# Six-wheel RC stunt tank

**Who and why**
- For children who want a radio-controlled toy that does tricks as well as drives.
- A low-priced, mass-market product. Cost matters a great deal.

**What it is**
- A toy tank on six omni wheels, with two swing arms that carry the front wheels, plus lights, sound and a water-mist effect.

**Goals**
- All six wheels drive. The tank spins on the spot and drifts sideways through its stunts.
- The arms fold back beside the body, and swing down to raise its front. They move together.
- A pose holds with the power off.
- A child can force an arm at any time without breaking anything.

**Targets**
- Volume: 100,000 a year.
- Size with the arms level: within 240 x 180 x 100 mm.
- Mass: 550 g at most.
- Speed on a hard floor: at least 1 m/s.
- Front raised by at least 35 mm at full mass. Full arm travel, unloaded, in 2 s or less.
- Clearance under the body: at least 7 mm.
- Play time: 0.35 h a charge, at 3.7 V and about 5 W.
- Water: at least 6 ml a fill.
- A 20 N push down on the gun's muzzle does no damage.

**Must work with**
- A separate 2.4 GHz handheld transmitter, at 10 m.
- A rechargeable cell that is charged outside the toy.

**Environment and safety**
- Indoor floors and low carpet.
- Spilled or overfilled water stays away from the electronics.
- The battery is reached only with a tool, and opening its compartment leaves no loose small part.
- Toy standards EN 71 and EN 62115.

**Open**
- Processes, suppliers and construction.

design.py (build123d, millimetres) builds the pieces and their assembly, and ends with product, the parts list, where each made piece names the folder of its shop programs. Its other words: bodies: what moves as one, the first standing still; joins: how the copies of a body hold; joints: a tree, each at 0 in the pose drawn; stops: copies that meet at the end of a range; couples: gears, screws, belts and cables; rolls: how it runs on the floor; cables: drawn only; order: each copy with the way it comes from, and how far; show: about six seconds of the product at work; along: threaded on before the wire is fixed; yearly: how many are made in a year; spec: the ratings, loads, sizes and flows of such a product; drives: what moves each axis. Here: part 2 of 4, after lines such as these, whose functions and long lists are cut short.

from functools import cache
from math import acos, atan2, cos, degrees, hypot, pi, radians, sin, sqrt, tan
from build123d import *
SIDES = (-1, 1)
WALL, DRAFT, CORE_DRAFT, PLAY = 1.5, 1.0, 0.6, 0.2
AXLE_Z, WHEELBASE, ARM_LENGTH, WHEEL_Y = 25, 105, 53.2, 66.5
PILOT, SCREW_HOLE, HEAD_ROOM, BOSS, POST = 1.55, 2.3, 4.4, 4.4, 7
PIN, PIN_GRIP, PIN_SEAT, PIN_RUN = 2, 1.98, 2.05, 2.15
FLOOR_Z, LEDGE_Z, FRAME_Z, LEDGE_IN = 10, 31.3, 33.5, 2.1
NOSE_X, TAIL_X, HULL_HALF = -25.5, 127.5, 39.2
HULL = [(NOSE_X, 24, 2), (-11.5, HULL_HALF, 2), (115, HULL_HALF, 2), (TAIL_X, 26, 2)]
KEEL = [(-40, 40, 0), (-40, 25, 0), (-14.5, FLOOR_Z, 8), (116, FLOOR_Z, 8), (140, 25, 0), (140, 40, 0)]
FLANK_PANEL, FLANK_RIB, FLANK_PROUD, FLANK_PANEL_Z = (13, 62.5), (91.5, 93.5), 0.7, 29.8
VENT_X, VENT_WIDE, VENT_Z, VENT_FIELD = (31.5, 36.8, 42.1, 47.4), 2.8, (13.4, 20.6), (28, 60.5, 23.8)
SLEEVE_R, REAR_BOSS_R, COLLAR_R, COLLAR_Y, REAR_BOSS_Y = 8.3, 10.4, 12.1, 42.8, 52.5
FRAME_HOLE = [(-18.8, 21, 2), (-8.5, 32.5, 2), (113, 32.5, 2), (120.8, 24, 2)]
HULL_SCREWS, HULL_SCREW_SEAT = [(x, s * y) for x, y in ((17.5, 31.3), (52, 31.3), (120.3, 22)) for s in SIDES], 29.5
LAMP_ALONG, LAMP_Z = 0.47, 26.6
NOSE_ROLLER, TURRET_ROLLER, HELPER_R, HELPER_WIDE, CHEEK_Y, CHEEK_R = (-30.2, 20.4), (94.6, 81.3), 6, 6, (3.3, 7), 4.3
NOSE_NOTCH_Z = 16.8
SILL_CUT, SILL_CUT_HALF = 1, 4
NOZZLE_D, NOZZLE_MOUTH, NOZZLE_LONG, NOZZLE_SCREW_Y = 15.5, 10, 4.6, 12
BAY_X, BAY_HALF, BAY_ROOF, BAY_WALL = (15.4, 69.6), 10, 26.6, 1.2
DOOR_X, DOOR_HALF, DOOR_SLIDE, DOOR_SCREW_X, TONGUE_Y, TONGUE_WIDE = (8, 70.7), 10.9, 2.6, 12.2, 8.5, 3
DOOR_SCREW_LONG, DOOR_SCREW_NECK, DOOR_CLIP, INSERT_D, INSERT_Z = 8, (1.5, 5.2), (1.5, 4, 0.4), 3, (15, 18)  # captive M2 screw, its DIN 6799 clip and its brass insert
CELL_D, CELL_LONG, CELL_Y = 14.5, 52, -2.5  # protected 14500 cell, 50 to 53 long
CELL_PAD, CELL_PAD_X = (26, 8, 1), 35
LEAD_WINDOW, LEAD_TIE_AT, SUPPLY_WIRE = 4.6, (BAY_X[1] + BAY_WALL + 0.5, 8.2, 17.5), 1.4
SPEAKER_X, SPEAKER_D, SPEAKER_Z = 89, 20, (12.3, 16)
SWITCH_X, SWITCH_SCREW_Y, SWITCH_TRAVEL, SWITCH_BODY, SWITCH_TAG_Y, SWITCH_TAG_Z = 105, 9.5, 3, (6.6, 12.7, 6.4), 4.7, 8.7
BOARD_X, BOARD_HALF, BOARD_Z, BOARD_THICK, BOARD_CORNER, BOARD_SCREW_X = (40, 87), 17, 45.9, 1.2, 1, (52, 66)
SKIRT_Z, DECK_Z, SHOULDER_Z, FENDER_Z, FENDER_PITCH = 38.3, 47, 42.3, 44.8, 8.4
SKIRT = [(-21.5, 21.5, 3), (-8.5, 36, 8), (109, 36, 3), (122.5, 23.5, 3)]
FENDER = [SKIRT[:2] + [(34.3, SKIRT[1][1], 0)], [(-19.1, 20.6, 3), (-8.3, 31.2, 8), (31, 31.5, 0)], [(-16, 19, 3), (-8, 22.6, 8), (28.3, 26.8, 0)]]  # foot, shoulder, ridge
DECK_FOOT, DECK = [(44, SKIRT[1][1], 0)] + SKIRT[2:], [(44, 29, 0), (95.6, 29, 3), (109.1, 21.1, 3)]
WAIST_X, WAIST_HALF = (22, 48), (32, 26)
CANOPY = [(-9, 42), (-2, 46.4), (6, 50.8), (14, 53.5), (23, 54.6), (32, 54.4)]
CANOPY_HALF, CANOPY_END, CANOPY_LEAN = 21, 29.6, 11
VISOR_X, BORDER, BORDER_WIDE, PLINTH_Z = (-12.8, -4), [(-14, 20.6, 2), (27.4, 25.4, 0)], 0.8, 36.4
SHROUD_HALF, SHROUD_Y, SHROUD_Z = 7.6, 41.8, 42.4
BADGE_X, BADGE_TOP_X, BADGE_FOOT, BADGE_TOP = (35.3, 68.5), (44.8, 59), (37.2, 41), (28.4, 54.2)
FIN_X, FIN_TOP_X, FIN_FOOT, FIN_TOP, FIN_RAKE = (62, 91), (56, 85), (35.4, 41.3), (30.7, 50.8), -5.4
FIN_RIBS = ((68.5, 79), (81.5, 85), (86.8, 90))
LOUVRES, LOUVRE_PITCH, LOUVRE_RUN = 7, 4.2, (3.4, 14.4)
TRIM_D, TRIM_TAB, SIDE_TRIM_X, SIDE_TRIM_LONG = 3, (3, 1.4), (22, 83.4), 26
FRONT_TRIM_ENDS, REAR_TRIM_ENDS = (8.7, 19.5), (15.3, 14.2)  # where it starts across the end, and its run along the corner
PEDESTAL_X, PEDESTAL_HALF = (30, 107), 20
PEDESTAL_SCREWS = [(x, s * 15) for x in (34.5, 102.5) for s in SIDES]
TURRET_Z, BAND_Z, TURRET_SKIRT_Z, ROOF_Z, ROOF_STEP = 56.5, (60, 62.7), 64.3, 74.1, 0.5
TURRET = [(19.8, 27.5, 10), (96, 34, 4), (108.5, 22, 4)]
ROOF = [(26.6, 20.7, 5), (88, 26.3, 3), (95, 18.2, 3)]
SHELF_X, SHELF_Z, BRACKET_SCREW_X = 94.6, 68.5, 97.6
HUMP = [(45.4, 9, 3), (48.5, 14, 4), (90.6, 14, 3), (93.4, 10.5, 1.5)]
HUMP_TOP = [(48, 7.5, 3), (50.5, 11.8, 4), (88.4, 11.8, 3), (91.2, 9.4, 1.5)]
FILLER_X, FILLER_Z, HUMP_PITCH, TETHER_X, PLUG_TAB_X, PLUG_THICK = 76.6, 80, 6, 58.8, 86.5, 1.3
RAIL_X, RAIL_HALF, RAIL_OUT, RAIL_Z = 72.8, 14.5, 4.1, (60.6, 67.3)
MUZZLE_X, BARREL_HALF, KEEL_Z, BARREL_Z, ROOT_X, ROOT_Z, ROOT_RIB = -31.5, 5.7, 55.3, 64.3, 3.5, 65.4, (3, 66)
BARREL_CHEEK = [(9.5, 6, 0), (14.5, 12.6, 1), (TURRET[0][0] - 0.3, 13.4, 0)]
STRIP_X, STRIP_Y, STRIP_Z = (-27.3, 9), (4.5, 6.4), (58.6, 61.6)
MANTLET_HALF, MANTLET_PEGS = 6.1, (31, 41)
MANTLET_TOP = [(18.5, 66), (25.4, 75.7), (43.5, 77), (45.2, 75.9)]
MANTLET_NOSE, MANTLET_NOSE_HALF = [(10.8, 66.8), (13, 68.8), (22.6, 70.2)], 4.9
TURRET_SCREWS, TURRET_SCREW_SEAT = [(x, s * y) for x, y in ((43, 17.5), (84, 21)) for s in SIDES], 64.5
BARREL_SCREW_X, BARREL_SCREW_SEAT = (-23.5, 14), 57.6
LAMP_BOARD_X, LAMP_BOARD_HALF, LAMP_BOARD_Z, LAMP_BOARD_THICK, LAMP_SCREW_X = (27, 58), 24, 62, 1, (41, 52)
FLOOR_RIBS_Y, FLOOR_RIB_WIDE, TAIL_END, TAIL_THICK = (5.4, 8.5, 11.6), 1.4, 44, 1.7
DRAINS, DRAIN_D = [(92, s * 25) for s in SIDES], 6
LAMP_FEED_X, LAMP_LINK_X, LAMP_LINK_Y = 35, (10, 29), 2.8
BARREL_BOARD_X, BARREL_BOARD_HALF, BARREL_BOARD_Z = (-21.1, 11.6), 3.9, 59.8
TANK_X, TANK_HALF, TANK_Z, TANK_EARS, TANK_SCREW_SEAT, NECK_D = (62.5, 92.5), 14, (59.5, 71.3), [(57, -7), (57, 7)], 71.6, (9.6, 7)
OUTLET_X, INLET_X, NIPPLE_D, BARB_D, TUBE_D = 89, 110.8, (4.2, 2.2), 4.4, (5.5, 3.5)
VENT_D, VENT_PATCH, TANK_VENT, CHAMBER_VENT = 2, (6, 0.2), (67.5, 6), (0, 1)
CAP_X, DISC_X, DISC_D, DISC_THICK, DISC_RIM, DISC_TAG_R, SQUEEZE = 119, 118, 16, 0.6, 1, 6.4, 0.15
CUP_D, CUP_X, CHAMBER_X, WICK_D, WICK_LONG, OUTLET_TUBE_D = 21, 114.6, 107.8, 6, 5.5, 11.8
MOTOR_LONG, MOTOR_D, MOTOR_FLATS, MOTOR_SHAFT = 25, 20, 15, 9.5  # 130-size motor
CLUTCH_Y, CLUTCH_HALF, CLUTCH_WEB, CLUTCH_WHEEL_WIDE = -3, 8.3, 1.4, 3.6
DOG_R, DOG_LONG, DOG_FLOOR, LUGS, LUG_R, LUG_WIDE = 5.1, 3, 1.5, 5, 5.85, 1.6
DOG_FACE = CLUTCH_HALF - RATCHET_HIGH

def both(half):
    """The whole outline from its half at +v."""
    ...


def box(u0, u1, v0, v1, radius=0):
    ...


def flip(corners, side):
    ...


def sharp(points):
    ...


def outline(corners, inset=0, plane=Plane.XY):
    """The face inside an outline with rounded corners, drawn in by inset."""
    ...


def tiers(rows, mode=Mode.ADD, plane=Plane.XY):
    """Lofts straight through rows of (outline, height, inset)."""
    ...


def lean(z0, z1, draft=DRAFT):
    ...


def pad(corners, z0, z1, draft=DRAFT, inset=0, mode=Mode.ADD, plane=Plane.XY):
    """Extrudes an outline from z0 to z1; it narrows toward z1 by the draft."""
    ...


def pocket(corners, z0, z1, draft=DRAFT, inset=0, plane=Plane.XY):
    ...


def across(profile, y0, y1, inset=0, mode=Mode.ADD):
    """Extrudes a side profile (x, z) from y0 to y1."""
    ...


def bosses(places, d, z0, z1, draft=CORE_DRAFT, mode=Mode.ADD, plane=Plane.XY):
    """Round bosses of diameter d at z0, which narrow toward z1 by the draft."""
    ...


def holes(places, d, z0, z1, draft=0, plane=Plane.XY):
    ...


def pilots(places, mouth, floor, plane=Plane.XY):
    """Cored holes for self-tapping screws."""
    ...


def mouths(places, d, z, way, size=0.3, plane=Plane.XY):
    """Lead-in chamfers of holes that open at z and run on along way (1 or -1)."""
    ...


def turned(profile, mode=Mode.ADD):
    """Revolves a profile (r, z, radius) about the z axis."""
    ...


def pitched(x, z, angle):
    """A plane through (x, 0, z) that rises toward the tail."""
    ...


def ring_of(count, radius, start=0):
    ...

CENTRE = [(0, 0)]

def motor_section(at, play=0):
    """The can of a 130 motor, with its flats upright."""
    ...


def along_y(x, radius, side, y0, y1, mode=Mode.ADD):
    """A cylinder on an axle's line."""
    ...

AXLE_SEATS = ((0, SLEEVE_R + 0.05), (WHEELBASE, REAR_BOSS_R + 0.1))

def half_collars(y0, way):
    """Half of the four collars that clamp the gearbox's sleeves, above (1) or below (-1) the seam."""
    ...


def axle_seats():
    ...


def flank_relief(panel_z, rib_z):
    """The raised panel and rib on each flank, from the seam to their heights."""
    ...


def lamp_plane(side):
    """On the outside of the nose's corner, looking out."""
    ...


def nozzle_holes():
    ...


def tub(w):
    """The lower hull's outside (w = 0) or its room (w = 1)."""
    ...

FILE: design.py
def battery_bay(w):
    """The bay's room with the door's recess (w = 0), or the outside of its walls (w = 1)."""
    with BuildPart() as body:
        pad(box(*BAY_X, -BAY_HALF - 0.2, BAY_HALF + 0.2, 1), FLOOR_Z, BAY_ROOF + w * WALL, 0.6, -w * BAY_WALL)
        pad(box(DOOR_X[0] - DOOR_SLIDE - PLAY, DOOR_X[1] + PLAY, -DOOR_HALF - PLAY, DOOR_HALF + PLAY, 1), FLOOR_Z, FLOOR_Z + WALL + w * WALL, inset=-w * 1.2)
    return body.part


# The right tongue's notch is also the window for the supply lead, and passes its plug
TONGUE_NOTCHES = [flip(box(BAY_X[1] - 1, DOOR_X[1] + 1.8, BAY_HALF + PLAY - wide, BAY_HALF + PLAY), side) for side, wide in zip(SIDES, (TONGUE_WIDE + 2 * PLAY, LEAD_WINDOW))]
SCREW_SLOT = box(DOOR_SCREW_X - DOOR_SLIDE - 2.2, DOOR_SCREW_X + 2.2, -2.3, 2.3, 2)  # the door's screw and clip slide in it
LEAD_NOTCH_Z = 19.5
BOARD_SCREWS = [(x, 0) for x in BOARD_SCREW_X]


def make_lower_hull():
    floor = FLOOR_Z + WALL
    with BuildPart() as hull:
        add(tub(0))
        flank_relief(FLOOR_Z, FLOOR_Z)
        for side in SIDES:
            pad(flip(box(*VENT_FIELD[:2], HULL_HALF, HULL_HALF + 3, 0.6), side), VENT_FIELD[2], FLOOR_Z, -DRAFT, mode=Mode.SUBTRACT)
        add(half_collars(HULL_HALF - 1.2, -1))
        add(tub(1), mode=Mode.SUBTRACT)
        axle_seats()
        for x in VENT_X:
            across(box(x - VENT_WIDE / 2, x + VENT_WIDE / 2, *VENT_Z, 0.5), -50, 50, mode=Mode.SUBTRACT)
        nozzle_holes()
        pocket(box(NOSE_X - 1, NOSE_X + 3, -CHEEK_Y[1] - 0.25, CHEEK_Y[1] + 0.25), AXLE_Z, NOSE_NOTCH_Z)
        # The notch's sill is cut back behind the nose roller, so that it turns freely under load
        pocket(box(NOSE_X, NOSE_X + SILL_CUT, -SILL_CUT_HALF, SILL_CUT_HALF), NOSE_NOTCH_Z, FLOOR_Z, 0)
        # Screw posts
        with BuildPart(mode=Mode.PRIVATE) as posts:
            bosses(HULL_SCREWS, POST + 0.4, FLOOR_Z, HULL_SCREW_SEAT + WALL)
            across(KEEL, -50, 50, WALL / 2, Mode.INTERSECT)
        add(posts.part)
        holes(HULL_SCREWS, HEAD_ROOM + 0.4, FLOOR_Z, HULL_SCREW_SEAT, CORE_DRAFT)
        holes(HULL_SCREWS, SCREW_HOLE, FLOOR_Z, FRAME_Z)
        # Battery bay with the door's boss and the board's posts
        add(battery_bay(1))
        pad(SCREW_SLOT, floor, INSERT_Z[0] + BAY_WALL, inset=-BAY_WALL)
        bosses([(DOOR_SCREW_X, 0)], 2 * INSERT_D + 0.3, floor, INSERT_Z[1])
        add(battery_bay(0), mode=Mode.SUBTRACT)
        pad(box(BAY_X[0] + 8, BAY_X[1] - 8, CELL_Y + CELL_D / 2 + 0.15, CELL_Y + CELL_D / 2 + 1.35), BAY_ROOF, 19)
        pocket(SCREW_SLOT, floor, INSERT_Z[0])
        holes([(DOOR_SCREW_X, 0)], INSERT_D, *INSERT_Z)
        for notch, top in zip(TONGUE_NOTCHES, (floor + WALL + PLAY, LEAD_NOTCH_Z)):
            pocket(notch, floor, top)
        bosses(BOARD_SCREWS, BOSS + 0.4, BAY_ROOF + WALL, BOARD_Z)
        pilots(BOARD_SCREWS, BOARD_Z, BOARD_Z - 5.5)
        holes(BOARD_SCREWS, 2.5, BAY_ROOF, BOARD_Z - 6.8, 0.6)
        # Speaker ring with its grille, and the switch's slot
        bosses([(SPEAKER_X, 0)], SPEAKER_D + 2.6, floor, 14.2, 2)
        holes([(SPEAKER_X, 0)], SPEAKER_D + 0.2, SPEAKER_Z[0], 15)
        holes([(SPEAKER_X, 0)], SPEAKER_D - 2, floor, 15)
        holes([(SPEAKER_X + u, v) for u, v in CENTRE + ring_of(6, 5)], 2.2, FLOOR_Z, floor)
        pocket(box(SWITCH_X - 1.8, SWITCH_X + 1.8, -3.4, 3.4, 0.4), FLOOR_Z, floor)
        holes([(SWITCH_X, side * SWITCH_SCREW_Y) for side in SIDES], SCREW_HOLE, FLOOR_Z, floor)
    return hull.part


def make_battery_door():
    """It slides back under the floor and takes one captive screw"""
    top = FLOOR_Z + WALL
    with BuildPart() as door:
        pad(box(*DOOR_X, -DOOR_HALF, DOOR_HALF, 0.8), top, FLOOR_Z, 3)
        for side in SIDES:
            pad(box(DOOR_X[1] - 2.5, DOOR_X[1] + DOOR_SLIDE - 0.2, side * TONGUE_Y - TONGUE_WIDE / 2, side * TONGUE_Y + TONGUE_WIDE / 2, 0.5), top, top + 1.3, 3)
        for x in (20, 23, 26):
            pocket(box(x - 0.6, x + 0.6, -6, 6), FLOOR_Z, FLOOR_Z + 0.4, 15)
        holes([(DOOR_SCREW_X, 0)], SCREW_HOLE, FLOOR_Z, top)
    return door.part


def frame_body(w):
    with BuildPart() as body:
        tiers([(both(HULL), AXLE_Z, w * WALL), (both(HULL), LEDGE_Z - w * 0.6, w * WALL + 0.1), (both(HULL), FRAME_Z - w * WALL, LEDGE_IN + w * 0.7)])
    return body.part


def lamp_arches(w=0):
    """The lens-shaped recess and the notch of each headlamp, open to the seam."""
    for side in SIDES:
        plane = Plane(lamp_plane(side).origin, lamp_plane(side).x_dir * -side, lamp_plane(side).z_dir)
        low = AXLE_Z - LAMP_Z
        pocket([(-6, low, 0), (6, low, 0), (3, 2.2, 3), (-3, 2.2, 3)], -0.5, 1, 0, -w, plane)
        pocket([(-1.6, low, 0), (1.6, low, 0), (1.55, 1.55, 1.5), (-1.55, 1.55, 1.5)], -3, 1, 0, -w, plane)


def make_hull_frame():
    with BuildPart() as frame:
        add(frame_body(0))
        flank_relief(FLANK_PANEL_Z, LEDGE_Z - 0.3)
        for side in SIDES:
            pad(flip(box(TAIL_X - 2.4, TAIL_X - 0.2, 8.3, 14.6), side), LEDGE_Z - 0.5, FRAME_Z, 3)
        pocket(both(FRAME_HOLE), FRAME_Z, LEDGE_Z, 0)
        add(half_collars(FRAME_HOLE[1][1], 1))
        add(frame_body(1), mode=Mode.SUBTRACT)
        # A saddle for the mist unit
        pad(box(CAP_X + 3, CAP_X + 4.5, -7.6, 7.6), FRAME_Z - WALL, AXLE_Z + 1.5)
        holes([(0, AXLE_Z)], OUTLET_TUBE_D, CAP_X + 2, CAP_X + 5, plane=Plane.YZ)
        axle_seats()
        nozzle_holes()
        lamp_arches()
        holes(HULL_SCREWS, BOSS + 0.2, FRAME_Z, FRAME_Z - WALL)
    return frame.part


def slope_plane(foot, top, side):
    """The plane of a panel that leans in from foot (y, z) to top: its u is x on the left and -x on the right, and its v runs up the slope from the foot."""
    return Plane((0, side * foot[0], foot[1]), (-side, 0, 0), (0, side * (top[1] - foot[1]), foot[0] - top[0]))


BADGE_HIGH = hypot(BADGE_TOP[0] - BADGE_FOOT[0], BADGE_TOP[1] - BADGE_FOOT[1])
BADGE_MIDDLE = sum(BADGE_X) / 2
BADGE = [(BADGE_X[0] + 0.6, 0.3, 1.5), (BADGE_X[1] - 0.6, 0.3, 1.5), (BADGE_TOP_X[1] - 0.3, BADGE_HIGH - 0.3, 2), (BADGE_TOP_X[0] + 0.3, BADGE_HIGH - 0.3, 2)]
BADGE_FIELD = [(BADGE_X[0] + 3.6, 0.7, 0.5), (BADGE_X[1] - 3.6, 0.7, 0.5), (BADGE_TOP_X[1] - 1.9, BADGE_HIGH - 2.9, 1), (BADGE_TOP_X[0] + 1.9, BADGE_HIGH - 2.9, 1)]
FENDER_PLANE = pitched(0, FENDER_Z, FENDER_PITCH)
TAIL_SLOPE = Plane((SKIRT[3][0] - 0.1, 0, SKIRT_Z), (0, 1, 0), (DECK_Z - SKIRT_Z, 0, SKIRT[3][0] - 0.1 - DECK[2][0]))
WIRE_WAY, WIRE_WAY_Z, WIRE_WAY_LEAN = box(CANOPY_END - 3, PEDESTAL_X[0] + 3, -7, 1), 51.5, 5


def canopy(w):
    with BuildPart() as body:
        sections = []
        for x, z in CANOPY:
            top = CANOPY_HALF - lean(40, z, CANOPY_LEAN)
            corners = [(-CANOPY_HALF - lean(34, 40, CANOPY_LEAN), 34, 0), (CANOPY_HALF + lean(34, 40, CANOPY_LEAN), 34, 0), (top, z, 4), (-top, z, 4)]
            sections.append(outline(corners, w * (WALL + 0.1), Plane.YZ.offset(x)))
        loft(sections)
        pad(box(-7.5, CANOPY_END + 0.3, -30, 30), 39, 60, inset=w * WALL, mode=Mode.INTERSECT)
    return body.part


def fender(w):
    """The bulged facets from the skirt up to the ridge beside the canopy."""
    planes = Plane.XY.offset(SKIRT_Z), pitched(0, SHOULDER_Z, FENDER_PITCH / 2), FENDER_PLANE
    with BuildPart() as body:
        loft([outline(both(half), 0.1 + w * inset, plane.offset(-w * WALL)) for half, plane, inset in zip(FENDER, planes, (WALL, 0.8, 0.5))])
    return body.part


@cache
def upper_body(w):
    """The upper hull's outside (w = 0) or its room (w = 1)."""
    wall, foot = w * WALL, SKIRT_Z - w * WALL
    with BuildPart() as body:
        tiers([(both(SKIRT), FRAME_Z, wall), (both(SKIRT), foot, wall + 0.1)])
        add(fender(w))
        tiers([(both(DECK_FOOT), foot, wall + 0.1), (both(DECK), DECK_Z - wall, w * 0.8)])
        tiers([(box(*WAIST_X, -half, half), z - wall, w * 0.8) for half, z in zip(WAIST_HALF, (SKIRT_Z, DECK_Z))])
        add(canopy(w))
        for side in SIDES:
            shroud, badge, fin = (flip(box(*x, 23, y, r), side) for x, y, r in (((-SHROUD_HALF, SHROUD_HALF), SHROUD_Y, 1), (BADGE_X, BADGE_FOOT[0] + 0.15, 1), (FIN_X, FIN_FOOT[0] + 0.1, 1)))
            tiers([(shroud, FRAME_Z, wall), (shroud, SHROUD_Z - 1 - w * 0.8, wall + 0.2), (shroud, SHROUD_Z - wall, 1 + w * 1.1)])
            pad(flip(box(0.6, 10.4, 27, 35.5, 1.5), side), FRAME_Z, 44.6 - wall, 2, wall)
            tiers([(badge, FRAME_Z, wall), (badge, BADGE_FOOT[1] - w * 0.45, wall + 0.15), (flip(box(*BADGE_TOP_X, 23.6, BADGE_TOP[0], 1), side), BADGE_TOP[1] - wall, w * 1.2)])
            tiers([(fin, 36, wall), (fin, FIN_FOOT[1] - w * 0.4, wall + 0.1), (flip(box(*FIN_TOP_X, 26, FIN_TOP[0], 1), side), FIN_TOP[1] - wall, w * 1.1)])
    return body.part


def trim_line(end):
    """The centre line of the corner trim at the nose (0) or tail (1), on the tank's right: start, bend and finish."""
    (x0, y0, _), (x1, y1, _) = SKIRT[:2] if end == 0 else SKIRT[:1:-1]
    start, run = (FRONT_TRIM_ENDS, REAR_TRIM_ENDS)[end]
    out, way = (TRIM_D / 2 + 0.05) * (1 if end else -1), Vector(x1 - x0, y1 - y0).normalized()
    bend = Vector(x0 + out, y0 + abs(out) * tan(acos(way.Y) / 2))
    return [Vector(x0 + out, start), bend, bend + way * run]


def trim_tabs(line, inward):
    """The planes of a trim's two tabs, with y pointing into the hull."""
    spots = [(a + (b - a) * t, b - a) for (a, b), t in zip((line[:2], line[-2:]), (0.27, 0.5) if len(line) > 2 else (0.14, 0.86))]
    return [Plane(at, way * inward, (0, 0, 1)) for at, way in spots]


SIDE_TRIM_LINE = [Vector(-SIDE_TRIM_LONG / 2, 0), Vector(SIDE_TRIM_LONG / 2, 0)]
TRIM_Z, SIDE_TRIM_Y = FRAME_Z + TRIM_D / 2, SKIRT[1][1] + TRIM_D / 2 + 0.05
TRIM_PLACES = {"Front trim": [Pos(0, 0, TRIM_Z) * Rot(turn, 0, 0) for turn in (180, 0)], "Rear trim": [Pos(0, 0, TRIM_Z) * Rot(turn, 0, 0) for turn in (180, 0)],
               "Side trim": [Pos(x, side * SIDE_TRIM_Y, TRIM_Z) * Rot(90 + 90 * side, 0, 0) for side in SIDES for x in SIDE_TRIM_X]}
TRIM_TABS = {"Front trim": trim_tabs(trim_line(0), -1), "Rear trim": trim_tabs(trim_line(1), 1), "Side trim": trim_tabs(SIDE_TRIM_LINE, 1)}


def trim(line, tabs):
    """A round bead."""
    with BuildPart() as bead:
        with BuildLine() as path:
            FilletPolyline(line, radius=5) if len(line) > 2 else Line(*line)
        with BuildSketch(Plane(line[0], z_dir=line[1] - line[0])):
            Circle(TRIM_D / 2)
        sweep(path=path.line)
        fillet([edge for face in bead.faces().filter_by(GeomType.PLANE) for edge in face.edges()], 0.8)
        for tab in tabs:
            pad(box(-TRIM_TAB[0] / 2, TRIM_TAB[0] / 2, 0, 3.5), -TRIM_TAB[1] / 2, TRIM_TAB[1] / 2, 0, plane=tab)
            for way in SIDES:
                pad(box(-2.1, 2.1, 3.25, 4.35), 0, way * TRIM_D / 2, plane=tab)
    return bead.part


def make_front_trim():
    return trim(trim_line(0), TRIM_TABS["Front trim"])


def make_rear_trim():
    return trim(trim_line(1), TRIM_TABS["Rear trim"])


def make_side_trim():
    return trim(SIDE_TRIM_LINE, TRIM_TABS["Side trim"])


def raised(corners, which, rise):
    """Moves some corners up a slope, so that the wall below them draws from the mould."""
    return [(u, v + rise * (k in which), r) for k, (u, v, r) in enumerate(corners)]


def trim_notches(mode=Mode.SUBTRACT):
    with BuildPart(mode=Mode.PRIVATE) as notch:
        pad(box(-TRIM_TAB[0] / 2 - 0.1, TRIM_TAB[0] / 2 + 0.1, 0, 3.5), -TRIM_D / 2, TRIM_TAB[1] / 2 + 0.05)
    tabs = [Plane(place * tab.location) for name, places in TRIM_PLACES.items() for place in places for tab in TRIM_TABS[name]]
    with Locations(*[Plane(tab.origin, tab.x_dir * tab.z_dir.Z, (0, 0, 1)) for tab in tabs]):
        add(notch.part, mode=mode)

def make_upper_hull():
    with BuildPart() as hull:
        add(upper_body(0))
        # The border round visor and canopy, visor, scoop, the clips at nose and tail, and the details of each flank
        with BuildPart(mode=Mode.PRIVATE) as border:
            pad(both(BORDER), 0.1, -0.4, 20, plane=FENDER_PLANE)
            pocket(both(BORDER), 0.1, -0.4, -20, BORDER_WIDE, FENDER_PLANE)
            pocket(box(BORDER[1][0] - 1.5, BORDER[1][0] + 1, -30, 30), 1, -1, -20, plane=FENDER_PLANE)
        add(border.part, mode=Mode.SUBTRACT)
        pad(box(*VISOR_X, -19, 19, 1.5), -0.3, 1.3, 30, plane=FENDER_PLANE)
        pad(box(-3.5, 6, -5.5, 5.5, 1), 45.2, 49.3, 12)
        pad(box(SKIRT[0][0] - 2.9, SKIRT[0][0] + 0.5, -FRONT_TRIM_ENDS[0] + PLAY, FRONT_TRIM_ENDS[0] - PLAY, 0.5), FRAME_Z, FRAME_Z + 3.4, 2)
        pad(box(SKIRT[3][0] - 0.5, SKIRT[3][0] + 2.9, -REAR_TRIM_ENDS[0] + PLAY, REAR_TRIM_ENDS[0] - PLAY, 0.5), FRAME_Z, FRAME_Z + 3.4, 2)
        for side in SIDES:
            for k, z in enumerate((52, 50.8, 49.7)):
                across([(1, 43.5, 0), (17 + 2 * k, z, 8), (27.5, z - 1, 0), (27.5, 46, 0)], side * 18.9, side * (20.2 + 0.6 * k))
            pad(flip(box(BADGE_X[0] + 0.5, BADGE_X[1] - 0.5, BADGE_FOOT[0] - 1, BADGE_FOOT[0] + 0.55, 0.7), side), FRAME_Z, PLINTH_Z)
            face = slope_plane(BADGE_FOOT, BADGE_TOP, side)
            rim, field = ([(-side * u, v, r) for u, v, r in corners] for corners in (BADGE, BADGE_FIELD))
            tiers([(rim, -0.2, 0), (raised(rim, (0, 1), 1.3), 0.8, 0.4)], plane=face)
            tiers([(field, 0, 0), (raised(field, (2, 3), 0.9), 0.9, -0.6)], Mode.SUBTRACT, face)
            for x0, x1 in FIN_RIBS:
                rib, crest = (sharp([(-side * (x + FIN_RAKE * v / 10), v) for x, v in ((x0, foot), (x1, foot), (x1, 10.2), (x0, 10.2))]) for foot in (0.1, 1))
                tiers([(rib, -0.1, 0), (crest, 0.5, 0.45)], plane=slope_plane(FIN_FOOT, FIN_TOP, side))
        add(upper_body(1), mode=Mode.SUBTRACT)
        with BuildPart(mode=Mode.PRIVATE) as louvre:
            pad(box(-1.4, 1.4, *LOUVRE_RUN, 1.2), 0.2, -0.7, 40)
        with Locations(TAIL_SLOPE), GridLocations(LOUVRE_PITCH, 0, LOUVRES, 1):
            add(louvre.part, mode=Mode.SUBTRACT)
        for side in SIDES:
            for x, _ in AXLE_SEATS:
                along_y(x, COLLAR_R + PLAY, side, 30, COLLAR_Y, Mode.SUBTRACT)
        # Notches for the trims, the opening under the pedestal and the screw bosses
        trim_notches()
        pocket(both([(32, 12.4, 1), (38, 12.4, 1), (38, 18.2, 1), (99, 18.2, 1), (99, 12.4, 1), (105.5, 12.4, 1)]), DECK_Z - WALL - 0.1, DECK_Z + 1, 0)
        pocket(WIRE_WAY, DECK_Z - 3, WIRE_WAY_Z, WIRE_WAY_LEAN)
        holes(PEDESTAL_SCREWS, SCREW_HOLE, DECK_Z - 3, DECK_Z + 1)
        with BuildPart(mode=Mode.PRIVATE) as posts:
            bosses(HULL_SCREWS, BOSS, HULL_SCREW_SEAT + WALL, 50, -0.5)
            add(upper_body(0.5) + Pos(50, 0, FRAME_Z - 2) * Box(160, 80, 4), mode=Mode.INTERSECT)
        add(posts.part)
        for x, y in HULL_SCREWS:
            pilots([(x, y)], HULL_SCREW_SEAT + WALL, 37.5 if x > WHEELBASE else 43.5 if x > BADGE_X[0] else 40)
    return hull.part


def make_badge_panel():
    with BuildPart() as panel:
        pad([(u - BADGE_MIDDLE, v, r) for u, v, r in BADGE_FIELD], 0, 0.95, 3, 0.1)
    return panel.part


def pedestal_plan():
    return box(*PEDESTAL_X, -PEDESTAL_HALF, PEDESTAL_HALF, 2)


def make_turret_pedestal():
    with BuildPart() as pedestal:
        pad(pedestal_plan(), DECK_Z, TURRET_Z)
        for side in SIDES:
            pad(flip(box(PEDESTAL_X[0] + 0.6, 42, 18, PEDESTAL_HALF + 1.8, 1.2), side), DECK_Z, DECK_Z + 4.6, 8)
            pad(flip(box(PEDESTAL_X[1] - 2, PEDESTAL_X[1] + 1.2, 10, 18.5, 0.6), side), DECK_Z, DECK_Z + 2, 15)
        pocket(pedestal_plan(), DECK_Z, TURRET_Z, inset=WALL)
        pocket(WIRE_WAY, DECK_Z, WIRE_WAY_Z, WIRE_WAY_LEAN)
    return pedestal.part


def make_nozzle():
    """Drawn on the tail's face, with its axis on z."""
    ears = [(side * NOZZLE_SCREW_Y, 0) for side in SIDES]
    r = NOZZLE_D / 2
    with BuildPart() as nozzle:
        turned([(NOZZLE_MOUTH / 2 - 0.1, 0, 0), (r + 1.2, 0, 0), (r + 1.1, 1.6, 0.4), (r + 0.6, 1.6, 0), (r + 0.5, 3, 0.4), (r, 3, 0), (r - 0.1, NOZZLE_LONG, 0.6), (NOZZLE_MOUTH / 2, NOZZLE_LONG, 0.4)])
        for side in SIDES:
            pad([(side * u, v, k) for u, v, k in both([(6.5, 5.5, 0), (NOZZLE_SCREW_Y + 3.2, 2.4, 2.3)])], 0, 1.2, 3)
        bosses(ears, 6.2, 0, 2.2, 3)
        holes(ears, 4.1, 1.2, 3)
        holes(ears, SCREW_HOLE, 0, 2)
    return nozzle.part


def make_helper_roller():
    half = HELPER_WIDE / 2
    with BuildPart() as roller:
        top = [(PIN_RUN / 2, half, 0), (2.4, half, 0), (2.6, 0.8, 0), (HELPER_R - 1.8, 0.8, 0), (HELPER_R - 1.6, half, 0), (HELPER_R - 0.1, half, 0.6)]
        turned(top + [(HELPER_R, 0, 0)] + flip(top[::-1], -1))
        for turn in range(0, 360, 60):
            for way in SIDES:
                pad(box(1.8, HELPER_R - 1, -0.45, 0.45), 0, way * (half - 0.5), plane=Plane.XY.rotated((0, 0, turn + 30)))
    return roller.part


def fork(roller, profile, low, high):
    """The solid block for two cheeks, which tapers up and down from the roller's axis; each bracket cuts the gap and the seat of the pin itself."""
    x, z = roller
    with BuildPart() as cheeks:
        across(profile, -CHEEK_Y[1], CHEEK_Y[1])
        plan = box(x - 20, x + 20, -CHEEK_Y[1], CHEEK_Y[1])
        tiers([(plan, low, lean(low, z, 0.6)), (plan, z, 0), (plan, high, lean(z, high, 0.6))], Mode.INTERSECT)
    return cheeks.part


def make_nose_bracket():
    """Its flanges slide down over the notch in the nose."""
    x, z = NOSE_ROLLER
    low, back = NOSE_NOTCH_Z, NOSE_X + WALL + 0.25
    with BuildPart() as bracket:
        add(fork(NOSE_ROLLER, [(x - 3.2, z, 2), (x - 1.6, low, 2), (back + 1.3, low, 0), (back + 1.4, z, 0), (back + 1.3, AXLE_Z, 0), (x - 1, AXLE_Z, 3)], low - 1, AXLE_Z + 1))
        for x0, x1 in ((NOSE_X - 1.4, NOSE_X - 0.05), (back, back + 1.4)):
            flange = box(x0, x1, -CHEEK_Y[1] - 1.6, CHEEK_Y[1] + 1.6)
            tiers([(flange, low + 1, 0.03), (flange, z, 0), (flange, AXLE_Z, 0.05)])
        gap = box(x - 10, back + 0.1, -CHEEK_Y[0], CHEEK_Y[0])
        tiers([(gap, low, -0.04), (gap, z, 0), (gap, AXLE_Z, -0.05)], Mode.SUBTRACT)
        holes([NOSE_ROLLER], PIN_GRIP, -10, 10, plane=Plane.XZ)
    return bracket.part


# Turret, drawn in place

BARREL_END = TURRET[0][0] - 0.3
ROOF_IN = ROOF_Z - WALL
FIELD_Z = ROOF_Z - ROOF_STEP
HUMP_PLANE = pitched(FILLER_X, FILLER_Z, HUMP_PITCH)
HUMP_PEGS = [(86, side * 9.6) for side in SIDES]
BARREL_SCREWS = [(x, 0) for x in BARREL_SCREW_X]
LAMP_SCREWS = [(x, 0) for x in LAMP_SCREW_X]
MUZZLE = box(MUZZLE_X, MUZZLE_X + 3.8, -BARREL_HALF - 0.4, BARREL_HALF + 0.4, 1.2)
BARREL_ROOM = box(MUZZLE_X + 4, TURRET[0][0] + 8, -STRIP_Y[0] + 0.1, STRIP_Y[0] - 0.1, 0.5)


def rail_plane(side):
    """On the turret's skirt, with y pointing out."""
    (x0, y0, _), (x1, y1, _) = TURRET[:2]
    return Plane((RAIL_X, side * (y0 + (y1 - y0) * (RAIL_X - x0) / (x1 - x0)), 0), Vector(x1 - x0, side * (y1 - y0), 0) * side, (0, 0, 1))


def eased(corners, z0, z1, edge):
    """A drafted block whose far edges are bevelled."""
    near = z1 - edge * (1 if z1 > z0 else -1)
    tiers([(corners, z0, 0), (corners, near, lean(z0, near)), (corners, z1, edge)])


def muzzle_mouth(z):
    """Half of the blind mouth, from the barrel's seam to z."""
    pocket(box(MUZZLE_X - 1, MUZZLE_X + 2.2, -3.8, 3.8, 0.5), BAND_Z[0], z, 2)


def base_body(w):
    plan = both(TURRET)
    with BuildPart() as body:
        tiers([(plan, BAND_Z[0], w * WALL), (plan, BAND_Z[0] - 1.4 + w * 0.4, w * WALL + 0.05), (plan, TURRET_Z + w * WALL, 3.4 + w * 0.3)])
    return body.part


def make_turret_base():
    """It carries the lower half of the barrel."""
    seam, floor = BAND_Z[0], TURRET_Z + WALL
    with BuildPart() as base:
        add(base_body(0))
        eased(box(MUZZLE_X + 1, TURRET[0][0] + 6, -BARREL_HALF, BARREL_HALF), seam, KEEL_Z + 0.3, 0.8)
        eased(MUZZLE, seam, KEEL_Z - 0.2, 0.7)
        eased(both(BARREL_CHEEK[:2] + [(TURRET[0][0] + 4, BARREL_CHEEK[2][1], 0)]), seam, TURRET_Z + 0.3, 0.8)
        add(base_body(1), mode=Mode.SUBTRACT)
        pocket(BARREL_ROOM, seam, floor)
        pocket(box(BARREL_ROOM[0][0], 18, -4, 4, 0.5), floor, KEEL_Z + 1.7)
        pocket(box(STRIP_X[0] - 0.1, STRIP_X[1] + 0.1, -8, 8), seam, STRIP_Z[0], 0)
        muzzle_mouth(KEEL_Z + 1.4)
        # Screw posts, locating lips and the tank's rests
        bosses(BARREL_SCREWS, 6.6, KEEL_Z + 1, STRIP_Z[0])
        holes(BARREL_SCREWS, 4.1, KEEL_Z - 1, BARREL_SCREW_SEAT)
        holes(BARREL_SCREWS, SCREW_HOLE, KEEL_Z, seam)
        bosses(TURRET_SCREWS, POST, floor, TURRET_SCREW_SEAT + WALL + 1)
        holes(TURRET_SCREWS, HEAD_ROOM + 0.2, TURRET_Z, TURRET_SCREW_SEAT, 0.6)
        holes(TURRET_SCREWS, SCREW_HOLE, TURRET_Z, ROOF_Z)
        holes(TURRET_SCREWS, BOSS + 0.5, TURRET_SCREW_SEAT + WALL + 1, TURRET_SCREW_SEAT + WALL, 3)
        bosses(PEDESTAL_SCREWS, BOSS + 0.2, TURRET_Z, DECK_Z)
        pilots(PEDESTAL_SCREWS, DECK_Z, DECK_Z + 5.3)
        holes(PEDESTAL_SCREWS, 2.2, floor, DECK_Z + 6.6, 0.6)
        for x in (PEDESTAL_X[0] + WALL + 0.3, PEDESTAL_X[1] - WALL - 1.5):
            pad(box(x, x + 1.2, -8, 8), TURRET_Z, TURRET_Z - 1.2, 5)
        for y in (-PEDESTAL_HALF + WALL + 0.3, PEDESTAL_HALF - WALL - 1.5):
            pad(box(55, 75, y, y + 1.2), TURRET_Z, TURRET_Z - 1.2, 5)
        bosses(LAMP_SCREWS, BOSS, floor, LAMP_BOARD_Z)
        pilots(LAMP_SCREWS, LAMP_BOARD_Z, floor - 0.55)
        for x in (TANK_X[0] + 5, TANK_X[1] - 9):
            pad(box(x - 0.6, x + 0.6, -10, 10), floor, TANK_Z[0] - 0.1, 3)
        # Ribs run from the front wall back over the pedestal; the barrel's tails are cemented onto them
        for side in SIDES:
            for y in FLOOR_RIBS_Y:
                pad(flip(box(TURRET[0][0] + 0.8, TAIL_END, y - FLOOR_RIB_WIDE / 2, y + FLOOR_RIB_WIDE / 2), side), floor - 0.1, seam)
        # Water that gets in leaves by two drains beside the pedestal, and rims keep it from the ways over the board; the lamps' way passes their plug
        feed = box(LAMP_FEED_X - 1.7, LAMP_FEED_X + 3.3, -3.3, 3.3, 0.6)
        pad(feed, floor, floor + 3, inset=-1.1)
        pocket(feed, floor + 3, TURRET_Z)
        bosses([(OUTLET_X, 0)], TUBE_D[0] + 3.6, floor, TANK_Z[0] - 0.1)
        holes([(OUTLET_X, 0)], TUBE_D[0] + 1.4, TURRET_Z, TANK_Z[0])
        holes(DRAINS, DRAIN_D, TURRET_Z, floor)
    return base.part


def make_light_band():
    low, high = BAND_Z
    plan = both(TURRET)
    with BuildPart() as band:
        tiers([(plan, low, 0), (plan, low + 0.7, -0.4), (plan, high - 0.7, -0.35), (plan, high, 0)])
        # A lip inside locates it in the base
        pad(plan, low, low - 0.9, 3, WALL + 0.15)
        pocket(plan, low - 0.9, high, -DRAFT, WALL + 1.3)
        pocket(box(TURRET[0][0] - 2, TURRET[0][0] + 6, -BARREL_CHEEK[2][1] - 0.3, BARREL_CHEEK[2][1] + 0.3), high, low - 0.9)
    return band.part


@cache
def top_body(w):
    """The turret top's outside (w = 0) or its room (w = 1)."""
    wall = w * WALL
    with BuildPart() as body:
        tiers([(both(TURRET), BAND_Z[1], wall), (both(TURRET), TURRET_SKIRT_Z - w * 0.6, wall + 0.05), (both(ROOF), ROOF_Z - wall, w * 0.8)])
        if not w:
            fillet(body.edges().group_by(Axis.Z)[-1], 1.2)
        with BuildPart(mode=Mode.PRIVATE) as shelf:
            pad(both([(SHELF_X - 0.8, 12, 1.5), (112, 18.5, 0)]), 76, 64, 8, -wall)
            across(sharp([(80, SHELF_Z), (101.3, SHELF_Z), (109, 65), (115, 65), (115, 80), (80, 80)]), -30, 30, -wall, Mode.INTERSECT)
        add(shelf.part, mode=Mode.SUBTRACT)
    return body.part


RAIL_PEGS = [box(side * (RAIL_HALF - 1.2) - 1, side * (RAIL_HALF - 1.2) + 1, -2.4, 1) for side in SIDES]
RAIL_SEAT = [(0.5, RAIL_Z[0] - 1), (0.5, BAND_Z[1]), (0.05, BAND_Z[1]), (0.05, TURRET_SKIRT_Z), (0.1 - 4 * (TURRET[1][1] - ROOF[1][1] - 0.6) / (ROOF_Z - TURRET_SKIRT_Z), TURRET_SKIRT_Z + 4)]
RAIL_BOW = [(-RAIL_HALF - 1, -3, 0), (-RAIL_HALF, RAIL_OUT - 2.2, 1), (-RAIL_HALF + 2.6, RAIL_OUT, 1.5), (RAIL_HALF - 2.6, RAIL_OUT, 1.5), (RAIL_HALF, RAIL_OUT - 2.2, 1), (RAIL_HALF + 1, -3, 0)]
RAIL_SECTION = [(-3, RAIL_Z[0], 0), (RAIL_OUT + 0.1, RAIL_Z[0] + 0.3, 1), (RAIL_OUT + 0.1, RAIL_Z[1] - 0.5, 1), (-3, RAIL_Z[1], 0)]


def rail_notches(mode=Mode.SUBTRACT):
    for side in SIDES:
        for peg in RAIL_PEGS:
            pad(peg, BAND_Z[1], BAND_Z[1] + 1.3, inset=-0.1, mode=mode, plane=rail_plane(side))


def make_turret_top():
    with BuildPart() as top:
        add(top_body(0))
        add(top_body(1), mode=Mode.SUBTRACT)
        # The sunk field of the roof, and the spine that carries the mantlet
        pocket(both(ROOF[:2] + [(95.5, 18.2, 3)]), ROOF_Z + 0.1, FIELD_Z, 20, 2.2)
        pocket(box(HUMP[2][0], SHELF_X + 2, -HUMP[3][1] - 1.1, HUMP[3][1] + 1.1), ROOF_Z + 0.1, FIELD_Z, 20)
        pad(box(27, HUMP[0][0] - PLAY, -8.6, 8.6), FIELD_Z, ROOF_Z, 20)
        # Screw bosses and the holes for pegs, neck, vent and screws
        bosses(TURRET_SCREWS, BOSS + 0.1, ROOF_IN, TURRET_SCREW_SEAT + WALL)
        pilots(TURRET_SCREWS, TURRET_SCREW_SEAT + WALL, ROOF_IN - 0.5)
        holes([(x, 0) for x in MANTLET_PEGS], 2.6, ROOF_IN, ROOF_Z)
        holes(HUMP_PEGS, 2.2, ROOF_IN, ROOF_Z)
        mouths(HUMP_PEGS, 2.2, FIELD_Z, -1)
        holes(TANK_EARS, BOSS + 0.2, ROOF_IN, ROOF_Z)
        holes([(FILLER_X, 0)], NECK_D[0] + 0.4, ROOF_IN, ROOF_Z)
        holes([(TETHER_X, 0)], 6, ROOF_IN, ROOF_Z)
        holes([TANK_VENT], VENT_PATCH[0] + 1, ROOF_IN, ROOF_Z)
        holes([(BRACKET_SCREW_X, 0)], SCREW_HOLE, SHELF_Z - WALL, SHELF_Z)
        holes([(BRACKET_SCREW_X, side * 5) for side in SIDES], 1.9, SHELF_Z - WALL, SHELF_Z)
        rail_notches()
    return top.part


def make_turret_rail():
    """Drawn on the turret's skirt, with y pointing out; it leaves the mould along y."""
    low, high = RAIL_Z
    with BuildPart() as rail:
        pad(RAIL_BOW, low, high, 0)
        pocket(sharp([(-RAIL_HALF + 1.6, -4), (-RAIL_HALF + 2.4, 1), (-RAIL_HALF + 3.6, RAIL_OUT - 1.5), (RAIL_HALF - 3.6, RAIL_OUT - 1.5), (RAIL_HALF - 2.4, 1), (RAIL_HALF - 1.6, -4)]), low, high, 0)
        for section in (sharp(RAIL_SEAT + [(6, RAIL_SEAT[-1][1]), (6, low - 1)]), RAIL_SECTION):
            pad(section, -20, 20, 0, mode=Mode.INTERSECT, plane=Plane.YZ)
        for peg in RAIL_PEGS:
            pad(peg, BAND_Z[1], BAND_Z[1] + 1.25, 0)
    return rail.part


def hump_body(w):
    slant = 1 / cos(radians(HUMP_PITCH))
    top = [((x - FILLER_X) * slant, y, r) for x, y, r in both(HUMP_TOP)]
    with BuildPart() as body:
        foot = [outline(both(HUMP), w * WALL + rise / 50, Plane.XY.offset(FIELD_Z + rise)) for rise in (0, 0.8)[:2 - (w > 0)]]
        loft([*foot, outline(top, w * 1.1, HUMP_PLANE.offset(-w * WALL))], ruled=True)
        if not w:
            fillet(body.faces().sort_by(Axis.Z)[-1].edges(), 1.4)
        pocket(box(TURRET_ROLLER[0] - HELPER_R - 0.7, 100, -CHEEK_Y[1] - 0.4, CHEEK_Y[1] + 0.4, 0.5), 84, FIELD_Z - 1, inset=-w * 1.3)
    return body.part


def make_turret_cover():
    with BuildPart() as cover:
        add(hump_body(0))
        add(hump_body(1), mode=Mode.SUBTRACT)
        # Bosses for the tank's screws, two pegs and the holes under the plug; neck and foot are cemented all round, so that overflow stays outside
        bosses(TANK_EARS, BOSS - 0.1, ROOF_IN, 77, -0.6)
        pilots(TANK_EARS, ROOF_IN, 77.15)
        bosses(HUMP_PEGS, 2, ROOF_IN + 0.1, 80, -0.5)
        holes([(FILLER_X, 0)], NECK_D[0], FIELD_Z, 82)
        holes([(TETHER_X, 0)], 3.2, FIELD_Z, 82)
    return cover.part


def make_filler_plug():
    """A stopper on a tether, whose barbed stud stays in the cover."""
    tether, tab = TETHER_X - FILLER_X, PLUG_TAB_X - FILLER_X
    with BuildPart() as plug:
        with BuildSketch(HUMP_PLANE) as strap:
            Circle(6.6)
            with Locations((tether, 0)):
                Circle(4.4)
            with Locations((tether / 2, 0)):
                Rectangle(-tether, 7)
            with Locations((tab / 2, 0)):
                RectangleRounded(tab, 8, 2.5)
            fillet(strap.vertices().filter_by(lambda corner: tether < corner.X < 0 and corner.Y), 4)
        extrude(amount=PLUG_THICK)
        holes(CENTRE, 1.2, PLUG_THICK, PLUG_THICK - 0.3, 20, HUMP_PLANE)
        # Stopper and stud, both tight in their holes
        stud = FILLER_Z + tether * tan(radians(HUMP_PITCH))
        bosses([(FILLER_X, 0)], NECK_D[1] + 0.8, FILLER_Z + 0.6, FILLER_Z - 4.5, 2)
        holes([(FILLER_X, 0)], 4, FILLER_Z - 4.5, FILLER_Z - 0.6, 3)
        bosses([(TETHER_X, 0)], 3.4, stud + 0.5, stud - 1.8, 0)
        bosses([(TETHER_X, 0)], 4.2, stud - 1.8, stud - 3.6, 25)
    return plug.part


def bracket_gap():
    x, z = TURRET_ROLLER
    pocket(box(x - 10, x + 10, -CHEEK_Y[0] - 0.1, CHEEK_Y[0] + 0.1), z + CHEEK_R + 1, z - HELPER_R - 0.7, CORE_DRAFT)


def make_turret_bracket():
    x, z = TURRET_ROLLER
    foot = (SHELF_X + 0.6, SHELF_X + 6.2)
    profile = [(foot[0], SHELF_Z, 0), (foot[1], SHELF_Z, 0), (foot[1] - 0.1, SHELF_Z + 3, 0), (x + CHEEK_R - 0.2, z - 5, 4), (x + CHEEK_R, z + CHEEK_R, CHEEK_R - 0.2),
               (x - CHEEK_R, z + CHEEK_R, CHEEK_R - 0.2), (x - CHEEK_R + 0.2, z - CHEEK_R + 0.6, 3), (foot[0] - 0.1, ROOF_Z + 0.6, 0)]
    with BuildPart() as bracket:
        add(fork(TURRET_ROLLER, profile, SHELF_Z - 1, z + CHEEK_R + 1))
        bracket_gap()
        holes([TURRET_ROLLER], PIN_GRIP, -10, 10, plane=Plane.XZ)
        # Pilot hole and two locating pegs
        pilots([(BRACKET_SCREW_X, 0)], SHELF_Z, SHELF_Z + 5.1)
        bosses([(BRACKET_SCREW_X, side * 5) for side in SIDES], 1.8, SHELF_Z, SHELF_Z - 1.2, 3)
    return bracket.part


def make_barrel():
    seam = BAND_Z[0]
    with BuildPart() as barrel:
        eased(box(MUZZLE_X + 1, -20, -BARREL_HALF + 0.15, BARREL_HALF - 0.15), seam, BARREL_Z - 0.3, 1)
        eased(box(-20.5, BARREL_END - 1, -BARREL_HALF, BARREL_HALF, 0.4), seam, BARREL_Z, 1.1)
        eased(MUZZLE, seam, BARREL_Z + 0.6, 0.85)
        eased(box(ROOT_X, BARREL_END, -BARREL_HALF - 0.6, BARREL_HALF + 0.6, 0.4), seam, ROOT_Z, 0.8)
        eased(both(BARREL_CHEEK), seam, BARREL_Z - 0.5, 0.4)
        eased(box(-19, 0, -2.6, 2.6, 0.4), BARREL_Z - 1, ROOT_RIB[1] - 0.4, 0.4)
        eased(box(-1, BARREL_END - 0.8, -ROOT_RIB[0], ROOT_RIB[0], 0.4), BARREL_Z - 1, ROOT_RIB[1], 0.3)
        eased(box(-29.3, -21.3, -1.9, 1.9, 0.6), BARREL_Z - 1, ROOT_RIB[1] + 0.6, 0.5)
        # The tongue that closes the band's gap, and two tails that take the pull of a load on the muzzle
        pad(box(BARREL_END - 1, TURRET[0][0] + 2, -BARREL_CHEEK[2][1] + 0.3, BARREL_CHEEK[2][1] - 0.3), seam, BAND_Z[1] - 0.05)
        for side in SIDES:
            pad(flip(box(TURRET[0][0], TAIL_END, FLOOR_RIBS_Y[0] - FLOOR_RIB_WIDE / 2, FLOOR_RIBS_Y[-1] + FLOOR_RIB_WIDE / 2, 0.6), side), seam, seam + TAIL_THICK)
        pocket(box(BARREL_ROOM[0][0], BARREL_END - WALL, BARREL_ROOM[0][1], BARREL_ROOM[2][1], 0.5), seam, BARREL_Z - 1.7)
        pocket(box(BARREL_END - 3, TURRET[0][0] + 3, -4.2, 4.2), seam, seam + 1.65)
        for side in SIDES:
            pocket(flip(sharp([(13, 7.2), (15.6, 11), (17.6, 11.3), (17.6, 7.2)]), side), seam, BARREL_Z - 2)
        pocket(box(STRIP_X[0] - 0.1, STRIP_X[1] + 0.1, -8, 8), seam, STRIP_Z[1], 0)
        muzzle_mouth(BARREL_Z - 1)
        bosses(BARREL_SCREWS, 4.2, BARREL_Z - 1.7, STRIP_Z[0])
        pilots(BARREL_SCREWS, STRIP_Z[0], BARREL_Z - 1.15)
        for x in (-17, 2):
            pad(box(x - 0.6, x + 0.6, -2, 2), BARREL_Z - 1.7, BARREL_BOARD_Z + LAMP_BOARD_THICK + 0.05, 3)
    return barrel.part


def make_barrel_light_strip():
    """Two clear bars."""
    low, high = STRIP_Z
    with BuildPart() as strip:
        for side in SIDES:
            bar = flip(box(*STRIP_X, *STRIP_Y, 0.6), side)
            tiers([(bar, low, 0.3), (bar, low + 0.6, 0), (bar, high - 0.6, 0.04), (bar, high, 0.3)])
        for x in (-17, 2):
            pad(box(x - 2, x + 2, -STRIP_Y[0] - 0.5, STRIP_Y[0] + 0.5), low, BARREL_BOARD_Z, 0)
    return strip.part


def mantlet_seat():
    """The line (x, z) along the barrel, the turret's front and its roof, on which the mantlet lies."""
    (x0, _, _), (x1, _, _) = TURRET[0], ROOF[0]
    rise = (x1 - x0) / (ROOF_Z - TURRET_SKIRT_Z)
    return [(MANTLET_TOP[0][0], ROOT_Z), (x0 + rise * (ROOT_Z - TURRET_SKIRT_Z) - 0.1, ROOT_Z), (x1 - 0.1, ROOF_Z), (MANTLET_TOP[-1][0], ROOF_Z)]


MANTLET_CHANNEL = box(MANTLET_NOSE[0][0] - 2, BARREL_END - 0.6, -ROOT_RIB[0] - 0.15, ROOT_RIB[0] + 0.15)


def make_mantlet():
    """A narrower nose runs forward from its slope and straddles the barrel's rib."""
    seat = mantlet_seat()
    with BuildPart() as mantlet:
        crown = lambda drop: sharp([(x + drop * 0.7 * (k < 2), max(z - drop * (k > 0), ROOF_Z + 0.7) if k else z) for k, (x, z) in enumerate(MANTLET_TOP)] + seat[:0:-1] + [(seat[0][0] + drop * 0.7 - 0.1, ROOT_Z)])
        tiers([(crown(1.2), -MANTLET_HALF, 0), (crown(0), 1.6 - MANTLET_HALF, 0), (crown(0), MANTLET_HALF - 1.6, 0), (crown(1.2), MANTLET_HALF, 0)], plane=Plane.XZ)
        pad(box(0, 47, -MANTLET_HALF - 0.1, MANTLET_HALF + 0.1), ROOT_Z, 80, 1.5, mode=Mode.INTERSECT)
        with BuildPart():
            across(sharp([(MANTLET_NOSE[0][0] - 0.1, ROOT_Z), *MANTLET_NOSE, seat[1]]), -MANTLET_HALF, MANTLET_HALF)
            pad(box(0, 30, -MANTLET_NOSE_HALF, MANTLET_NOSE_HALF), ROOT_Z, ROOF_Z, 20, mode=Mode.INTERSECT)
        pocket(MANTLET_CHANNEL, ROOT_Z, ROOT_RIB[1] + 0.05, 5)
        bosses([(x, 0) for x in MANTLET_PEGS], 2.5, ROOF_Z, ROOF_IN - 1, 1)
    return mantlet.part


# Water tank and mist unit

TANK_PLAN = box(*TANK_X, -TANK_HALF, TANK_HALF, 3)


def nipple(at, root, tip, plane=Plane.XY):
    """A hose nipple with a barb low enough to strip from the mould."""
    barb = tip + (2 if root > tip else -2)
    bosses([at], NIPPLE_D[0], root, barb, plane=plane)
    bosses([at], BARB_D, barb, tip, 5, plane=plane)


def make_water_tank():
    """Solvent cement on its rim and round the lid's lip seals it."""
    low, high = TANK_Z
    with BuildPart() as tank:
        pad(TANK_PLAN, high, low)
        pocket(TANK_PLAN, high, low + 1.3, inset=1.3)
        nipple((OUTLET_X, 0), low, low - 5.5)
        holes([(OUTLET_X, 0)], NIPPLE_D[1], low - 5.5, low + 1.3)
    return tank.part


def make_tank_lid():
    low = TANK_Z[1]
    with BuildPart() as lid:
        pad(TANK_PLAN, low, ROOF_IN)
        for x, y in TANK_EARS:
            pad(box(x - 3, TANK_X[0] + 1, y - 3, y + 3, 1.5), low, ROOF_IN)
        pad(TANK_PLAN, low, low - 1.2, 3, 1.4)
        pocket(TANK_PLAN, low - 1.2, low, 3, 2.5)
        # The neck ends flush with the turret's cover
        bosses([(FILLER_X, 0)], NECK_D[0], ROOF_IN, FILLER_Z + 1)
        holes(CENTRE, 2 * NECK_D[0], 0, 3, plane=HUMP_PLANE)
        holes([(FILLER_X, 0)], NECK_D[1], FILLER_Z + 1, low, 0.6)
        holes([TANK_VENT], VENT_D, low, ROOF_IN)
        holes(TANK_EARS, SCREW_HOLE, low, ROOF_IN)
        holes(TANK_EARS, 4.1, low, TANK_SCREW_SEAT)
    return lid.part


MIST_AXIS = Plane((0, 0, AXLE_Z), (0, 1, 0), (1, 0, 0))
INLET = Plane((0, 0, INLET_X), (1, 0, 0), (0, 1, 0))
SEAL_X = CUP_X + 1.4


def cup_tongue(play=0, mode=Mode.ADD):
    """The ring on the chamber's rim that centres the cap; the two are cemented, which spares the disc's ceramic."""
    inner, outer = CUP_D / 2 - 1.2 - play, CUP_D / 2 - 0.6 + play
    turned(sharp([(inner, CAP_X), (outer, CAP_X), (outer - 0.05, CAP_X + 0.4), (inner + 0.05, CAP_X + 0.4)]), mode)


def wick_well():
    with BuildPart() as well:
        bosses(CENTRE, WICK_D + 1, SEAL_X, CHAMBER_X + 1.3, 0.8)
    return well.part


def make_mist_chamber():
    """Its axis is the piece's z, and its inlet points along y. The air ahead of the water leaves by the vent in its end."""
    with BuildPart() as chamber:
        turned(sharp([(0, CHAMBER_X), (4.8, CHAMBER_X), (4.9, CUP_X), (CUP_D / 2 - 0.1, CUP_X), (CUP_D / 2, CAP_X), (CUP_D / 2 - 1.2, CAP_X), (CUP_D / 2 - 1.25, SEAL_X), (0, SEAL_X)]))
        cup_tongue()
        nipple((0, 0), 4, 10, INLET)
        add(wick_well(), mode=Mode.SUBTRACT)
        holes(CENTRE, NIPPLE_D[1], 3, 10, plane=INLET)
        holes([CHAMBER_VENT], VENT_D, CHAMBER_X, CHAMBER_X + 1.3)
    return chamber.part


def make_mist_cap():
    """The slot for the disc's leads is potted with silicone."""
    ears, wall = [(side * NOZZLE_SCREW_Y, 0) for side in SIDES], TAIL_X - WALL - 0.1
    with BuildPart() as cap:
        bosses(CENTRE, CUP_D, CAP_X, CAP_X + 1.3)
        pad(box(-NOZZLE_SCREW_Y, NOZZLE_SCREW_Y, -2.2, 2.2), CAP_X, CAP_X + 1.3)
        for places, d in ((CENTRE, OUTLET_TUBE_D), (ears, BOSS + 0.1)):
            bosses(places, d, CAP_X, wall - 0.4)
            bosses(places, d - 0.2, wall - 0.4, wall, 40)
        bosses(CENTRE, NOZZLE_MOUTH, wall, TAIL_X - PLAY, 3)
        cup_tongue(0.05, Mode.SUBTRACT)
        holes(CENTRE, 9, CAP_X, wall - 1.2, 1)
        holes(CENTRE, 7.6, CAP_X, TAIL_X)
        pilots(ears, wall, CAP_X + 1.1)
        pocket(box(-1.2, 1.2, OUTLET_TUBE_D / 2 + 0.05, CUP_D), CAP_X, CAP_X + 1.3, 0)
    return cap.part


# The disc floats between seal and cushion, which hold its rim only; both are drawn free, and are squeezed by 15%.

def make_disc_seal():
    r, seat = DISC_D / 2, SEAL_X + (DISC_X - DISC_THICK - SEAL_X) / (1 - SQUEEZE)
    with BuildPart() as seal:
        turned(sharp([(r - DISC_RIM, SEAL_X), (9.1, SEAL_X), (9.1, CAP_X - PLAY), (r + 0.05, CAP_X - PLAY), (r + 0.05, seat), (r - DISC_RIM, seat)]))
    return seal.part


def make_disc_cushion():
    with BuildPart() as cushion:
        turned(box(DISC_D / 2 - DISC_RIM, DISC_D / 2, DISC_X, DISC_X + (CAP_X - DISC_X) / (1 - SQUEEZE)))
    return cushion.part


# Springs and circuit boards

CLUTCH_SPRING = dict(wire=0.6, outer=6.4, active_coils=3, free_length=9.8, fitted_length=round(DOG_FACE - DOG_FLOOR - CLUTCH_WEB / 2, 2))
WICK_SPRING = dict(wire=0.3, outer=5.6, active_coils=4, free_length=7, fitted_length=round(DISC_X - DISC_THICK - WICK_LONG - CHAMBER_X - 1.3, 2))


def coil(spring):
    with BuildPart() as tube:
        bosses(CENTRE, spring["outer"], 0, spring["fitted_length"], 0)
        holes(CENTRE, spring["outer"] - 2 * spring["wire"], 0, spring["fitted_length"])
    return tube.part


def make_clutch_spring():
    return coil(CLUTCH_SPRING)


def make_wick_spring():
    return coil(WICK_SPRING)

POST_WINDOWS, POST_WINDOW_D = TURRET_SCREWS[:2], POST + 0.6


def bare_board(span, half, thick, screws=(), windows=()):
    with BuildPart() as board:
        pad(box(*span, -half, half, BOARD_CORNER), 0, thick, 0)
        for places, d in ((screws, 2.2), (windows, POST_WINDOW_D)):
            if places:
                holes(places, d, 0, thick)
    return board.part


def make_main_board():
    return bare_board(BOARD_X, BOARD_HALF, BOARD_THICK, BOARD_SCREWS)


def make_turret_lamp_board():
    return bare_board(LAMP_BOARD_X, LAMP_BOARD_HALF, LAMP_BOARD_THICK, LAMP_SCREWS, POST_WINDOWS)


def make_barrel_lamp_board():
    return bare_board(BARREL_BOARD_X, BARREL_BOARD_HALF, LAMP_BOARD_THICK)


# Bought parts

MACHINE_SCREW = (0.75, 0.24), (2, 1.6)


def pan_screw(length, tip=(0.2, 1.6), head=(1.9, 1.66)):
    with BuildPart() as screw:
        turned([(0, -length, 0), (tip[0], -length, 0), (1, tip[1] - length, 0), (1, 0, 0), (head[0], 0, 0), (head[0], head[1], 0.8), (0, head[1], 0)])
        for turn in (0, 90):
            pocket(box(-1.1, 1.1, -0.25, 0.25), head[1], head[1] - 0.9, 0, plane=Plane.XY.rotated((0, 0, turn)))
    return screw.part


def make_door_screw():
    """Undone, it hangs in the door by the clip on its neck, clear of the insert."""
    neck, long = DOOR_SCREW_NECK
    with BuildPart() as screw:
        add(pan_screw(DOOR_SCREW_LONG, *MACHINE_SCREW))
        turned(box(neck / 2, 2, -long, 0), Mode.SUBTRACT)
    return screw.part


def make_door_insert():
    with BuildPart() as insert:
        turned(box(1, INSERT_D / 2, INSERT_Z[0] - INSERT_Z[1], 0))
    return insert.part


def e_clip(groove, outside, thick):
    with BuildPart() as clip:
        turned(box(groove / 2, outside / 2, 0, thick))
        pocket(sharp([(0, -0.42 * groove), (outside, -0.6 * groove), (outside, 0.6 * groove), (0, 0.42 * groove)]), 0, thick, 0)
    return clip.part


def make_cell_pad():
    """Drawn free: the cell squeezes it by 40%."""
    long, wide, thick = CELL_PAD
    with BuildPart() as foam:
        pad(box(-long / 2, long / 2, -wide / 2, wide / 2), 0, -thick, 0)
    return foam.part


def make_vent_patch():
    with BuildPart() as patch:
        bosses(CENTRE, VENT_PATCH[0], 0, VENT_PATCH[1], 0)
    return patch.part


def dowel(d, length):
    with BuildPart() as pin:
        bosses(CENTRE, d, 0, length, 0)
        chamfer(pin.edges().filter_by(GeomType.CIRCLE), d / 10)
    return pin.part


TERMINALS = [(side * 2.5, 10.8, 1 - MOTOR_LONG) for side in SIDES]


def make_motor_can():
    with BuildPart() as can:
        extrude(motor_section((0, 0)), -MOTOR_LONG)
        bosses(CENTRE, 6, 0, 1.6, 0)
        bosses(CENTRE, 10, -MOTOR_LONG, -MOTOR_LONG - 2, 0)
        for x, y, z in TERMINALS:
            pad(box(x - 0.8, x + 0.8, 9, y + 0.4), z - 0.2, z + 0.2, 0)
        holes(CENTRE, 13, -18.1, -2.9)
        holes(CENTRE, PIN + 0.06, -MOTOR_LONG - 1, 1.6)
    return can.part


def make_motor_armature():
    with BuildPart() as armature:
        bosses(CENTRE, PIN, -MOTOR_LONG - 0.9, MOTOR_SHAFT, 0)
        bosses(CENTRE, 12.4, -18, -3, 0)
    return armature.part
